**Background**

A machine builder makes small robot cells for handling cut tube and hires them out. The cells need a small air-worked gripper for the end of the arm. Hirers teach the robot themselves, change jobs often and knock the tool against trays. The tubes are polished steel, aluminium or brass, clean and dry, 6 to 12 mm in outside diameter and at least 40 mm long. The arm picks them at their middle, from above.

**Goals**

- Carry a payload of 0.1 kg while the arm accelerates at up to 10 m/s².
- Come down over a tube that lies up to 2 mm to one side.
- Leave no marks on the tube.
- Work again after a wrong move has pushed the tips 5 mm sideways.
- Last 130,000 picks, a three-month hire. The hirer then renews what has worn by hand, with the mount left on the arm.
- Turn to any angle about the mount's axis after the mount is tightened.

**Constraints**

- Volume: 2,000 a year.
- Mass: 70 g at most.
- Size: at most 65 mm from the mounting face to the lowest point, and 36 by 36 mm in plan, open or closed.
- The tubes lie on rests that leave 6 mm free beneath them.
- Mount: one M8-6H port, at least 10 mm deep, in a flat face 22 mm across. Its countersink is at most 10 mm wide. Fitters tighten to 5 N m.
- Supply: one air line, through that port. The robot switches it between 0.8 bar of vacuum, open air and 0.2 bar of pressure. A check valve on the arm keeps the vacuum at a stop. There is no electrical supply.
- Environment: indoors, dry, 10 to 40 °C.

## Design

**What the tube asks for**

The worst pull comes when the arm accelerates upward: 0.1 kg × (9.8 + 10) m/s² = 1.98 N. If I squeeze the tube from both sides and count on a friction coefficient of 0.8 for clean, dry rubber, each side must press with 1.98 / (2 × 0.8) = 1.24 N. That is a small force. The knocks, the 2 mm of error and the 70 g limit will shape the tool more than the load does.

A magnet is out, because some tubes are aluminium or brass. A suction cup for a 6 mm tube can be about 4 mm across: 12.6 mm² × 0.08 N/mm² = 1 N. Two cups would only just carry the load, and a longer row would still leak on a tube that lies 2 mm to one side. So I pinch the tube.

Rigid jaws on a small piston would pinch harder, but they need pivots, a piston seal and a return spring, and a sideways knock goes straight into the pivots. A rubber fork that folds under air needs none of these, and its prongs bend aside when hit. I choose the fork. Soft fingers could also close by pressure, but the line gives only 0.2 bar that way against 0.8 bar of vacuum. Vacuum therefore closes the fork, the rubber's own spring opens it, and the pressure is left for spreading it wider.

**A throat that folds**

The fork is one hollow silicone body of 55 Shore A, 51 mm high and 31 mm deep, with two prongs 16 mm apart. Its air chamber sits above the throat, so the throat is the chamber's floor. The chamber is about 26 by 26 mm in plan, so 0.8 bar pushes the floor up with about 680 mm² × 0.08 N/mm² = 54 N. As the floor rises, a V notch in each face folds, and a 9 mm web in the middle of the throat pulls both prongs inward. Most of the 54 N goes into bending rubber.

The floor has to give way before the walls do. I make it 1.6 mm thick, against 2.8 mm in the sides and 2.4 mm in the faces. The walls could still cave in, so each has a 2.5 mm rib inside that bears on a metal skirt reaching down from the mount. The crowns of the notch, arch and web are all rounded, since a sharp one would start a tear.

Each prong bends all through its root. I treat it as turning about a point 9 mm from the middle and 23 mm above the tips. The pads' centres are 5.75 mm above the tips, which gives an arm of 17.25 mm. A 12 mm tube is gripped at about 7° of closing, an 8 mm tube at 14° and a 6 mm tube at 18°. The lower ribs meet at 18.5°, so 6 mm is close to the smallest tube that the pads can grip.

The load needs 1.24 N × 17.25 mm = 0.021 N m at each root. I estimate 2.1 N at each pad on an 8 mm tube, which is 0.036 N m, and about 1.8 N on a 6 mm tube, where more of the effort goes into the rubber. Both figures are still to be tested.

**Pads and ribs**

Tubes touch a pad of softer silicone, 40 Shore A, 28.8 by 6 mm and 1 mm thick. It is shorter than the shortest tube, so all of its length bears. The fork could serve as its own pad, but then one hardness would have to suit both the spring and the grip. Each pad lies flush in a pocket, with a rib 0.9 mm proud above and below it. The lower ribs close under the tube and catch it if it slips. A 12 mm tube still reaches the pad, because the ribs' rounded edges clear it by about 0.2 mm.

At rest the ribs stand 14.2 mm apart, which leaves a 12 mm tube only 1.1 mm a side. That is too little for a 2 mm error. I estimate that 0.2 bar spreads each prong by 7°, which leaves at least 2.6 mm a side between the ribs.

**The mount is also the air port**

A single brass cap carries an M8 stud with a 3 mm bore, a hexagon 21 mm across flats and the skirt. The fork's 18 mm neck stretches over the 20.6 mm skirt and closes on a 19 mm seat. That 5.6% of stretch makes the seal, and the shoulder behind the seat holds the neck. At 0.2 bar the air pushes the fork off with 283 mm² × 0.02 N/mm² = 5.7 N, which the shoulder bears. A clamp ring would hold harder, but it would need a tool at every change. The round seat also lets the fitter tighten the stud first and then twist the fork to aim it.

At 5 N m the stud pulls with roughly 5 / (0.2 × 0.008) = 3,100 N. Its weakest section is the relief under the thread, 6.4 mm outside and 3 mm inside: 3,100 N / 25 mm² = 125 MPa, or about 150 MPa with the twist added. Free-cutting brass yields at about 300 MPa. The relief lets the hexagon seat fully, so that it squeezes a bought 14 × 1 mm NBR O-ring by 20% in a 0.8 mm groove.

The skirt is bored out to 15.5 mm. Left solid but for the air bore, it would add over 30 g and break the mass limit. Aluminium would save about 25 g more, but its thread galls when it is refitted often, and the limit leaves room for brass.

**Making 2,000 a year**

I compression-mould the fork in two halves that part front to rear, so each half fills the throat from its own side. The pockets are undercut by 1.1 mm to that pull, and the scooped hollows beside the web by more, but the rubber springs off both. The chamber is far wider than the neck, so the core is two loose leaves in a ring. The leaves come out one after the other, and the ring forms the sealing bore without a seam. Printed rubber would avoid the mould, but this volume justifies one, and moulded silicone suits a floor that folds at every pick.

The cap is turned from hexagon bar, which gives the spanner flats for nothing, and is then nickel-plated. The pads are cut from 1 mm sheet on a steel-rule die.

**Assembly and service**

The pads are bonded in first with neutral-cure silicone adhesive, while the pockets are easy to reach. When that has cured, the skirt is wetted with alcohol and pushed through the neck until the hexagon seats. The alcohol dries off and leaves the neck gripping. The O-ring is pressed into its groove last. Each gripper is then leak-tested at 0.8 bar of vacuum. No cable or hose runs outside the tool. A worn fork is peeled off by hand and a new one pushed on, while the cap stays on the arm.

**Check against the brief**

- Payload of 0.1 kg at 10 m/s²: to be tested. The worst case is the 6 mm tube, with an estimated 2 × 1.8 × 0.8 = 2.9 N against 2 N. An oily tube with friction below about 0.55 would slip.
- Tube 2 mm off: to be tested. At least 2.6 mm a side if the prongs spread by 7°.
- No marks: to be tested on polished tube.
- Tips pushed 5 mm: to be tested.
- 130,000 picks: to be tested. I estimate that the rubber stretches by about a third at most.
- Renewal by hand: to be tested. The mount stays on the arm, but the pull that frees the fork isn't yet known.
- Any angle: met, as the neck turns on a round seat. Only the rubber's friction on the cap holds the aim, so a hard knock can turn the fork. That stays open: the torque that turns it must be measured, and if knocks in use reach it, the neck needs a smaller bore to grip harder.
- Mass: met, an estimated 55 to 60 g against 70 g. About 37 g is the brass cap and the rest is rubber.
- Height: met, 51 + 5.5 = 56.5 mm of the 65 mm allowed.
- Plan: met at rest and closed, 32.5 by 31 mm in a square of 36 mm. The spread tips stay within that width, but how far the walls bulge at 0.2 bar is to be tested. The sides have 1.75 mm each for it, the faces 2.5 mm.
- Room beneath the tube: met at rest, with 1.2 mm to spare. The tips reach 4.8 mm below a 6 mm tube, which is the worst size. How far 0.2 bar lengthens the fork is to be tested. On a flat table the ribs would touch the tube first.
- Port and torque: met. The 8.8 mm stud fits a 10 mm port, and the O-ring groove starts at 12.8 mm, outside the countersink. The cap's 20.6 mm face lies within the port's 22 mm, and 5 N m takes the relief to about 150 MPa, half the brass's yield. The hexagon is only 5.5 mm high, so with the fork on it needs a thin spanner.
- Air supply: missed. The fork works from one line through the stud, but nothing guards it if the robot's valve lets mains air through. The chamber must never see full mains pressure, and a cut in the floor drops the tube. Mains air could burst the fork or shoot it off the cap, so before release the line between the robot's valve and the stud must get a relief valve that opens a little above 0.2 bar and is large enough to vent the full flow of the mains. To size it I need the mains' pressure and the flow through the robot's valve from the machine builder, who must also agree to a place for it on the arm. Its setting waits for a test of the pressure at which the fork bursts or comes off. It must also stay tight at 0.8 bar of vacuum, or the tube would drop at a stop. The model doesn't have this valve yet. Against a cut floor, the robot's end of the line needs a vacuum switch that stops the arm as the vacuum fades, which I have still to ask the builder for.
- Indoors, 10 to 40 °C: met. Silicone and NBR both stay elastic over that range: silicone from about -50 to 200 °C, NBR from about -30 to 100 °C.

The softness that saves the tool from knocks also limits its grip. Whether enough is left for these tubes stays open until the pinch is measured. If a pad presses with less than 1.24 N, the chamber's floor must be made larger.

design.py (build123d, millimetres) builds the pieces and their assembly, and ends with product, the parts list, where each made piece names the folder of its shop programs. Its other words: bodies: what moves as one, the first standing still; joins: how the copies of a body hold; joints: a tree, each at 0 in the pose drawn; loose: taken away before the rest moves; order: each copy with the way it comes from, and how far; show: about six seconds of the product at work; stands: false if it is held, hung or bolted down; mounted: what a wall, door or bench holds; prop: only held or worked on; part_of: the larger machine; limbs: a latch, tab or flap that bends as part of its piece; carries: the load of its use; yearly: how many are made in a year; spec: the ratings, loads, sizes and flows of such a product; drives: what moves each axis; tools: tool points with their payload.

FILE: design.py
"""Two-prong soft gripper: one hollow silicone fork on a hexagon cap, whose stud is both the mount and the air port.

The throat is the floor of the fork's air chamber. Vacuum draws it up, the V notches fold, and the web pulls both prongs
shut on the work. Vented, the rubber springs back; a little pressure spreads the prongs wider than they rest.
X runs across the gap, Y along the work; heights are measured from the tips.
"""
from math import asin, atan, cos, degrees, hypot, radians, sin, tan

from build123d import *


# Fork body, in silicone of 55 Shore A
BODY_H = 51
BODY_DEPTH = 31
SIDE_LINE = [(10.8, 0), (14.9, 18), (16.3, 34), (16, BODY_H)]  # half width and height at tip, knee, waist and top
KNEE_R = 30
WAIST_R = 80
EDGE_R = 2
END_R = 0.4
GAP = 16

# Throat. A pointed arch runs in from each face and falls toward the web
ARCH_R = 12
ARCH_CROWN_R = 4
ARCH_Z = 14.4  # where it leaves the prongs' inner faces
ARCH_FALL = 8.5
NOTCH_LEAN = 25
NOTCH_MOUTH = (33.8, 1.3)  # the V notch in the face: height of its point, radius at its crown
NOTCH_END = (29.2, 4.3)  # the same where it has run out in the arch
NOTCH_DEPTH = 5.5
NOTCH_Z = 19.5  # where its flanks end
WEB_T = 9  # the band that runs from rib to rib over the crown
WEB_LEAN = 23
WEB_POINT = 28
WEB_CROWN_R = 2.7
SCOOP_AT = (4, 16.6)  # the axis of the scoop beside the web, from the middle and from the tips
SCOOP_R = 7
SCOOP_L = 10.5
COVE_R = 9  # the web's side sweeps forward into the scoop
COVE_LEAN = 15  # at the band's edge

# Ribs: the lower pair closes under round work, and pinches what is too thin for the pads
LOWER_RIB_H = 2.5
UPPER_RIB_H = 2.2
RIB_PROUD = 0.9
RIB_R = 0.6
RIB_BLEND = 0.25
RIB_L = 30
RELIEF_L = 1
RELIEF_H = 1.5

# Prong pads, in softer silicone of 40 Shore A
PAD_L = 28.8
PAD_H = 6
PAD_T = 1
PAD_R = 0.5
PAD_PLAY = 0.25  # a side in its pocket
BOND_T = 0.1
PAD_Z = LOWER_RIB_H + PAD_PLAY + PAD_H / 2
RIB_TOP = PAD_Z + PAD_H / 2 + PAD_PLAY + UPPER_RIB_H

# Air chamber. Its floor is thinner than its walls, so that the floor gives way first
SIDE_T = 2.8
FACE_T = 2.4
FLOOR_T = 1.6
CHAMBER_R = 2
HORN_Z = 22  # the chamber reaches down to here beside the scoops
POCKET_Z = 16  # and to here inside the web
NECK_D = 18
NECK_L = 5
STAY_T = 2.5  # a rib on each wall bears on the cap's skirt, so that vacuum can't cave the wall in
STAY_L = 12
CHAMBER_TOP = BODY_H - NECK_L

# Hex cap: its stud is both the mount and the air port
HEX_AF = 21  # spanner size, ISO 272
HEX_CORNERS = 23.9
HEX_H = 5.5
HEX_FACE_D = 20.6
HEX_CHAMFER = 30
HEX_TURN = 14  # against the fork, which is twisted on its seat to aim the prongs once the stud is tight
STUD_D = 8  # M8 x 1.25, ISO 261; tightened to 5 N m, holding the hexagon
STUD_PITCH = 1.25
STUD_L = 8.8
STUD_TOP = HEX_H + STUD_L
STUD_CHAMFER = 0.9
STUD_NECK_D = 6.4  # a relief that clears the crests of an M8-6H port, so that the hexagon seats; no thread tool cuts up to the shoulder
STUD_NECK_L = 2
STUD_DEPTH = 0.613 * STUD_PITCH
STUD_ROOT_W = 0.25  # keeps the pitch diameter within class 6g, ISO 965, once it is plated
STUD_FLANKS = 60
STUD_TURNS = 7
STUD_RUN_OUT = 1  # the groove runs out in the neck, this far above the mounting face
PORT_D = 3
SEAL_GROOVE_D = 15.8  # in the mounting face; it grips the O-ring 14 x 1 that seals the port
SEAL_GROOVE_W = 1.5
SEAL_GROOVE_DEPTH = 0.8  # squeezes the ring by 20%
SEAT_D = 19
SKIRT_D = HEX_FACE_D  # its shoulder is the barb behind the fork's neck
BARB_EDGE = 0.2
NOSE_D = 17.6  # enters the neck before it is stretched
NOSE_L = 2.5
HOLLOW_D = 15.5
HOLLOW_TOP = 2
LEAD_IN = 0.3
PORT_SEAL = (14, 1)  # bore and cord
SPIGOT_L = NECK_L + STAY_L + NOSE_L

# Air and grip. The empty prongs meet at 0.4 bar of vacuum; on work at 0.8 bar the rubber stretches by about a third at most
VACUUM_BAR = 0.8
SPREAD_BAR = 0.2
ROOT_X, ROOT_Z = 9, 23  # the prong bends all through its root
SPREAD, SHUT = 7, 18.5  # degrees outward under pressure, and inward until the lower ribs meet
PINCH_N = 2.1  # a pad's force on work of 8 mm, once the rubber has taken its share
STALL_N = 3.6  # the same on work that fills the gap
HOLD_N = 3  # by friction alone, before the lower ribs catch the work
PAYLOAD_KG = 0.1
PAD_ARM = ROOT_Z - PAD_Z

PIPE_D, PIPE_WALL, PIPE_L = 8, 1, 50
PAD_SQUEEZE = 0.1
PIPE_ARM = ROOT_X - GAP / 2 + PIPE_D / 2 - PAD_SQUEEZE
GRIP = asin(ROOT_X / hypot(PIPE_ARM, PAD_ARM)) - atan(PIPE_ARM / PAD_ARM)  # the prongs' angle on it, in radians
PIPE_Z = ROOT_Z - PAD_ARM * cos(GRIP) + PIPE_ARM * sin(GRIP)
TIP_Z = 12

ON_FOOT = (Align.CENTER, Align.CENTER, Align.MIN)
HANGING = (Align.CENTER, Align.CENTER, Align.MAX)


def vee(y, point_z, crown_r, lean, foot_z, wall):
    """A V across the gap, y in front of the middle, with its round crown uppermost."""
    top = point_z + wall / sin(radians(lean))
    half = (top - foot_z) * tan(radians(lean))
    with BuildSketch(Plane.XZ.offset(y)) as section:
        Polygon((-half, foot_z), (half, foot_z), (0, top), align=None)
        fillet(section.vertices().sort_by(Axis.Y)[-1], crown_r + wall)
    return section.sketch


def arch(wall):
    """The opening in the front face: upright walls, two haunches and a round crown."""
    with BuildSketch(Plane.XZ.offset(BODY_DEPTH / 2)) as section:
        with Locations((ARCH_R - GAP / 2, ARCH_Z)):
            Circle(ARCH_R + wall)
        with Locations((GAP / 2 - ARCH_R, ARCH_Z)):
            Circle(ARCH_R + wall, mode=Mode.INTERSECT)
        fillet(section.vertices().sort_by(Axis.Y)[-1], ARCH_CROWN_R + wall)
        with Locations((0, ARCH_Z)):
            Rectangle(GAP + 2 * wall, 2 * ARCH_Z, align=(Align.CENTER, Align.MAX))
    return section.sketch


def scoop(wall):
    """An egg in the arch's left haunch, which ends on the upper rib."""
    x, z = SCOOP_AT
    with BuildPart(mode=Mode.PRIVATE) as egg:
        with BuildSketch(Plane.XY.offset(z)):
            with Locations((-x, -WEB_T / 2)):
                Ellipse(SCOOP_R + wall, SCOOP_L + wall)
                Rectangle(2 * SCOOP_R, 3 * SCOOP_L, align=(Align.MIN, Align.CENTER), mode=Mode.INTERSECT)
        revolve(axis=Axis((-x, 0, z), (0, 1, 0)))
        split(bisect_by=Plane.XY.offset(RIB_TOP), keep=Keep.TOP)
    return egg.part


def web_leg(wall):
    """The web's right leg with its coved sides. Its section's x points from the band into the prong."""
    lean, cove = radians(WEB_LEAN), radians(COVE_LEAN)
    start = Plane((0, 0, WEB_POINT), x_dir=(cos(lean), 0, sin(lean)), z_dir=(sin(lean), 0, -cos(lean)))
    cove_x, cove_y = -COVE_R * sin(cove), WEB_T / 2 + COVE_R * cos(cove)
    with BuildPart(mode=Mode.PRIVATE) as leg:
        with BuildSketch(start):
            with Locations((cove_x, 0)):
                Rectangle(2 * COVE_R, 2 * cove_y, align=(Align.MIN, Align.CENTER))
            with Locations((cove_x, cove_y), (cove_x, -cove_y)):
                Circle(COVE_R + wall, mode=Mode.SUBTRACT)
        extrude(amount=WEB_POINT)
    return leg.part


def throat(wall=0):
    """The room between the prongs; grown by a wall, it gives the chamber's floor. The rear half mirrors the front"""
    face_y, fall = BODY_DEPTH / 2, radians(ARCH_FALL)
    notch = ((face_y, NOTCH_MOUTH), (face_y - NOTCH_DEPTH, NOTCH_END))
    egg, leg = scoop(wall), web_leg(wall)
    with BuildPart(mode=Mode.PRIVATE) as room:
        extrude(arch(wall), amount=face_y / cos(fall), dir=(0, cos(fall), -sin(fall)))
        add([egg, egg.mirror(Plane.YZ)])
        add([leg, leg.mirror(Plane.YZ)], mode=Mode.SUBTRACT)
        split(bisect_by=Plane.XZ, keep=Keep.TOP)
        # The notch leans back, so its wall is laid partly behind it and partly round it
        loft([vee(y - 0.7 * wall, *size, NOTCH_LEAN, NOTCH_Z, 0.8 * wall) for y, size in notch], ruled=True)
        mirror(about=Plane.XZ)
        # The band, and the slot below it
        extrude(vee(0, WEB_POINT, WEB_CROWN_R, WEB_LEAN, RIB_TOP - RIB_R, wall), amount=WEB_T, both=True)
        Box(GAP, BODY_DEPTH, RIB_TOP - RIB_R, align=ON_FOOT)
    return room.part


def block(side_t=0, face_t=0, edge_r=EDGE_R):
    """The fork's tapered blank, or the same inside its walls."""
    half = [(x - side_t, z) for x, z in SIDE_LINE]
    with BuildPart(mode=Mode.PRIVATE) as blank:
        with BuildSketch(Plane.XZ) as profile:
            Polygon(*half, *[(-x, z) for x, z in reversed(half)], align=None)
            for (_, z), r in zip(half[1:], (KNEE_R, WAIST_R)):
                fillet(profile.vertices().filter_by_position(Axis.Y, z - 0.1, z + 0.1), r - side_t)
        extrude(amount=BODY_DEPTH / 2 - face_t, both=True)
        fillet([e for e in blank.edges() if 0.1 < e.center().Z < BODY_H - 0.1 and abs(e.center().Y) > 1], edge_r)
    return blank.part


def fork_outside():
    with BuildPart(mode=Mode.PRIVATE) as fork:
        add(block())
        fillet(fork.edges().group_by(Axis.Z)[0] + fork.edges().group_by(Axis.Z)[-1], END_R)
        add(throat(), mode=Mode.SUBTRACT)

        # Ribs below and above each pad, with a relief notch at each end
        ribs = ((LOWER_RIB_H, LOWER_RIB_H), (RIB_TOP, UPPER_RIB_H))
        with BuildSketch(Plane.XZ) as section:
            with Locations((GAP / 2, 0)):
                Rectangle(RIB_PROUD, RIB_TOP - UPPER_RIB_H / 2, align=(Align.MIN, Align.MIN))
            for top, height in ribs:
                with Locations((GAP / 2, top - height / 2)):
                    RectangleRounded(2 * RIB_PROUD, height, RIB_R)
            roots = section.vertices().filter_by_position(Axis.X, GAP / 2, GAP / 2).filter_by_position(Axis.Y, 1, RIB_TOP - 1)
            fillet(roots, RIB_BLEND)
            mirror(about=Plane.YZ)
        extrude(amount=RIB_L / 2, both=True)
        for top, _ in ribs:
            with BuildSketch(Plane.YZ):
                Polygon((RIB_L / 2, top - RELIEF_H), (RIB_L / 2, top), (RIB_L / 2 - RELIEF_L, top), align=None)
                mirror(about=Plane.YZ)
            extrude(amount=GAP / 2, both=True, mode=Mode.SUBTRACT)

        # Pockets for the pads
        with BuildSketch(Plane.YZ):
            with Locations((0, PAD_Z)):
                RectangleRounded(PAD_L + 2 * PAD_PLAY, PAD_H + 2 * PAD_PLAY, PAD_R + PAD_PLAY)
        extrude(amount=GAP / 2 + PAD_T + BOND_T, both=True, mode=Mode.SUBTRACT)
    return fork.part


def air_chamber():
    """One room under the neck, which reaches down into both prongs"""
    with BuildPart(mode=Mode.PRIVATE) as room:
        with Locations((0, 0, CHAMBER_TOP)):
            Box(2 * GAP, BODY_DEPTH, CHAMBER_TOP - HORN_Z, align=HANGING)
            Box(2 * GAP, WEB_T - 2 * FLOOR_T, CHAMBER_TOP - POCKET_Z, align=HANGING)
        add(block(SIDE_T, FACE_T, CHAMBER_R), mode=Mode.INTERSECT)
        add(throat(FLOOR_T), mode=Mode.SUBTRACT)

        # Stays: those on the faces end over the notches, those on the sides run on to the bottom of the web's pocket
        for plane, length in ((Plane.YZ, STAY_L), (Plane.XZ, CHAMBER_TOP - POCKET_Z)):
            with BuildSketch(plane):
                with Locations((SKIRT_D / 2, CHAMBER_TOP)):
                    Rectangle(GAP / 2, length, align=(Align.MIN, Align.MAX))
                mirror(about=Plane.YZ)
            extrude(amount=STAY_T / 2, both=True, mode=Mode.SUBTRACT)

        # Neck, with a lead-in for the cap's nose
        revolve(turned([(0, CHAMBER_TOP), (NECK_D, CHAMBER_TOP), (NECK_D, BODY_H - END_R), (NECK_D + 2 * END_R, BODY_H), (0, BODY_H)]))
    return room.part


def make_fork_body():
    with BuildPart() as body:
        add(fork_outside())
        add(air_chamber(), mode=Mode.SUBTRACT)
    return body.part


def turned(outline):
    """Half the section of a turned piece, from (diameter, z) corners."""
    with BuildSketch(Plane.XZ) as section:
        Polygon(*[(d / 2, z) for d, z in outline], align=None)
    return section.sketch


def skirt_outline():
    """From the nose to the barb; z = 0 is the face that bears on the fork"""
    return [(NOSE_D, -SPIGOT_L), (SKIRT_D, NOSE_L - SPIGOT_L), (SKIRT_D, -NECK_L - BARB_EDGE), (SKIRT_D - 2 * BARB_EDGE, -NECK_L)]


def hexagon_outline():
    """Over the corners, chamfered on both faces."""
    drop = (HEX_CORNERS - HEX_FACE_D) / 2 * tan(radians(HEX_CHAMFER))
    return [(HEX_FACE_D, 0), (HEX_CORNERS, drop), (HEX_CORNERS, HEX_H - drop), (HEX_FACE_D, HEX_H)]


def stud_outline():
    """From the mounting face upward."""
    neck_top = HEX_H + STUD_NECK_L
    return [(STUD_NECK_D, HEX_H), (STUD_NECK_D, neck_top), (STUD_D, neck_top + (STUD_D - STUD_NECK_D) / 2),
            (STUD_D, STUD_TOP - STUD_CHAMFER), (STUD_D - 2 * STUD_CHAMFER, STUD_TOP)]


def hollow_outline():
    """From the nose inward"""
    return [(HOLLOW_D + 2 * LEAD_IN, -SPIGOT_L), (HOLLOW_D, LEAD_IN - SPIGOT_L), (HOLLOW_D, HOLLOW_TOP)]


def stud_groove():
    root_d, mouth_d = STUD_D - 2 * STUD_DEPTH, STUD_D + 0.1
    mouth_w = STUD_ROOT_W + (mouth_d - root_d) * tan(radians(STUD_FLANKS / 2))
    section = turned([(root_d, -STUD_ROOT_W / 2), (mouth_d, -mouth_w / 2), (mouth_d, mouth_w / 2), (root_d, STUD_ROOT_W / 2)])
    with BuildPart(mode=Mode.PRIVATE) as turn:
        with BuildLine() as path:
            Helix(STUD_PITCH, STUD_PITCH, STUD_D / 2)
        sweep(section, path.line, is_frenet=True)
    return turn.part


def make_hex_cap():
    seat = [(SEAT_D, -NECK_L), (SEAT_D, 0)]
    with BuildPart() as cap:
        revolve(turned([*skirt_outline(), *seat, *hexagon_outline(), *stud_outline(), (0, STUD_TOP), (0, HOLLOW_TOP), *reversed(hollow_outline())]))
        with BuildSketch():
            RegularPolygon(HEX_AF / 2, 6, major_radius=False)
        extrude(amount=SPIGOT_L, both=True, mode=Mode.INTERSECT)
        # The groove for the port seal, and the air port
        with BuildSketch(Plane.XY.offset(HEX_H)):
            Circle(SEAL_GROOVE_D / 2)
            Circle(SEAL_GROOVE_D / 2 - SEAL_GROOVE_W, mode=Mode.SUBTRACT)
        extrude(amount=-SEAL_GROOVE_DEPTH, mode=Mode.SUBTRACT)
        with Locations((0, 0, STUD_TOP)):
            CounterSinkHole(PORT_D / 2, PORT_D / 2 + LEAD_IN, STUD_TOP, counter_sink_angle=90)
        turn = stud_groove()
        for k in range(STUD_TURNS):
            with Locations((0, 0, HEX_H + STUD_RUN_OUT + k * STUD_PITCH)):
                add(turn, mode=Mode.SUBTRACT)
    return cap.part


def make_prong_pad():
    with BuildPart() as pad:
        with BuildSketch():
            RectangleRounded(PAD_L, PAD_H, PAD_R)
        extrude(amount=PAD_T)
    return pad.part


def make_port_seal():
    bore, cord = PORT_SEAL
    with BuildPart() as ring:
        Torus((bore + cord) / 2, cord / 2)
    return ring.part


def make_pipe():
    with BuildPart() as pipe:
        with BuildSketch():
            Circle(PIPE_D / 2)
            Circle(PIPE_D / 2 - PIPE_WALL, mode=Mode.SUBTRACT)
        extrude(amount=PIPE_L)
    return pipe.part


def at(z, x=0):
    """A point z above the tips, x from the stud's axis."""
    return (x, 0, TIP_Z + z)


def on_prong(hand):
    """A pad's place: its x along the work, its y up, its thickness outward."""
    return Location(Plane(at(PAD_Z, hand * GAP / 2), x_dir=(0, hand, 0), z_dir=(hand, 0, 0)))


if __name__ == "__main__":
    pad = make_prong_pad()
    assembly = Compound(children=[
        Location(at(0)) * make_fork_body(),  # Fork body-1
        Location(at(BODY_H), (0, 0, HEX_TURN)) * make_hex_cap(),  # Hex cap-1
        *[on_prong(hand) * pad for hand in (-1, 1)],  # Prong pad
        Location(at(BODY_H + HEX_H - SEAL_GROOVE_DEPTH + PORT_SEAL[1] / 2)) * make_port_seal(),  # Port seal-1
        Location((0, PIPE_L / 2, PIPE_D / 2), (90, 0, 0)) * make_pipe(),  # Pipe-1
    ])

UP = [0, 0, 1]
PRONGS = [("left prong", -1, "Prong pad-1"), ("right prong", 1, "Prong pad-2")]
PADS = [pad for _, _, pad in PRONGS]
ENTRY = round(TIP_Z + PIPE_Z - PIPE_D / 2, 1)
ON_WORK = round(degrees(GRIP), 1)


def prongs(angle):
    """One chamber moves both prongs alike."""
    return {name: angle for name, _, _ in PRONGS}


product = {
    "name": "Two-prong soft gripper, vacuum-closed",
    "yearly": 2000,  # a moulded tool and wear part, sold to machine builders
    "part_of": "robot arm",
    "stands": False,
    "mounted": ["Hex cap-1"],
    "pieces": {
        "Fork body": {"folder": "fork_body", "material": "silicone", "finish": "#3c4148 rubber"},
        "Hex cap": {"folder": "hex_cap", "material": "brass C360", "finish": "nickel", "threads": [
            {"male": True, "d": STUD_D, "pitch": STUD_PITCH, "from": [0, 0, STUD_TOP], "to": [0, 0, HEX_H + STUD_NECK_L]}]},
        "Prong pad": {"folder": "prong_pad", "material": "silicone", "finish": "#a8acae rubber"},
        "Port seal": {"bought": "ORING 14x1", "material": "rubber NBR"},
        "Pipe": {"bought": "steel tube 8 x 1, 50 long", "material": "mild steel S235", "finish": "steel", "grams": 8.6, "prop": True},
    },
    "bodies": {"fork": ["Fork body-1"], "work": ["Pipe-1"]},
    "joins": [
        # Neutral-cure RTV silicone adhesive, which bonds silicone to silicone; the pocket's walls take the shear
        *[[pad, "Fork body-1", "glue"] for pad in PADS],
        # The neck stretches over the skirt and closes on the seat behind its barb; a worn fork is peeled off by hand
        ["Hex cap-1", "Fork body-1", "snap"],
        ["Port seal-1", "Hex cap-1", "press"],
    ],
    "limbs": [{"name": name, "of": "Fork body-1", "box": [[min(0, hand * BODY_H), -BODY_DEPTH, -1], [max(0, hand * BODY_H), BODY_DEPTH, ROOT_Z]],
               "at": at(ROOT_Z, hand * ROOT_X), "axis": [0, hand, 0], "range": [-SPREAD, SHUT], "with": [pad]} for name, hand, pad in PRONGS],
    "joints": [
        {"name": "pipe entry", "type": "slide", "on": "fork", "moves": "work", "at": [0, 0, PIPE_D / 2], "axis": UP, "range": [0, ENTRY], "loose": True},
    ],
    # Supply: one air line through the stud. The robot's ejector and valve switch it between 0.8 bar of vacuum (grip),
    # open air (rest) and 0.2 bar of pressure (spread); a check valve there keeps the grip at a stop.
    # The fork is its own actuator, and has no electric part and no cable.
    "drives": [{"joint": name, "by": ["Fork body-1", name], "rated": round(PINCH_N * PAD_ARM / 1000, 3),
                "peak": round(STALL_N * PAD_ARM / 1000, 3), "speed": 180, "brake": False} for name, _, _ in PRONGS],
    "tools": [{"on": "Fork body-1", "at": at(PIPE_Z), "payload_kg": PAYLOAD_KG}],
    "carries": [{"on": PADS, "newtons": HOLD_N}],
    "order": [
        {"put": ["Fork body-1"]},
        *[{"put": [pad], "path": [[-hand * GAP / 2, 0, 0], [0, 0, -2 * PAD_H]]} for _, hand, pad in PRONGS],
        # The skirt is wetted with alcohol, which dries off and leaves the neck gripping
        {"put": ["Hex cap-1"], "from": UP, "travel": 25},
        {"put": ["Port seal-1"], "from": UP, "travel": 40},
        {"put": ["Pipe-1"], "from": [0, -1, 0], "travel": PIPE_L},
    ],
    "show": [
        {"move": prongs(-SPREAD), "seconds": 0.6},
        {"move": {"pipe entry": ENTRY}, "seconds": 1},
        {"move": prongs(ON_WORK), "seconds": 0.8},
        {"move": prongs(ON_WORK), "seconds": 1.2},
        {"move": prongs(0), "seconds": 0.6},
        {"move": {"pipe entry": 0}, "seconds": 0.8},
        {"move": prongs(SHUT), "seconds": 0.8},
        {"move": prongs(0), "seconds": 0.6},
    ],
    "spec": {
        "grams": 55,
        "mates": [["Hex cap-1", "M8"]],
        "loads": [{"in": "Fork body-1", "bar": SPREAD_BAR}],
        # The chamber's pressure lies below the room's; only the size of the difference is given
        "flows": [{"of": "air", "bar": VACUUM_BAR, "in": at(BODY_H + STUD_TOP - 1), "out": at(WEB_POINT), "bore": PORT_D}],
    },
}
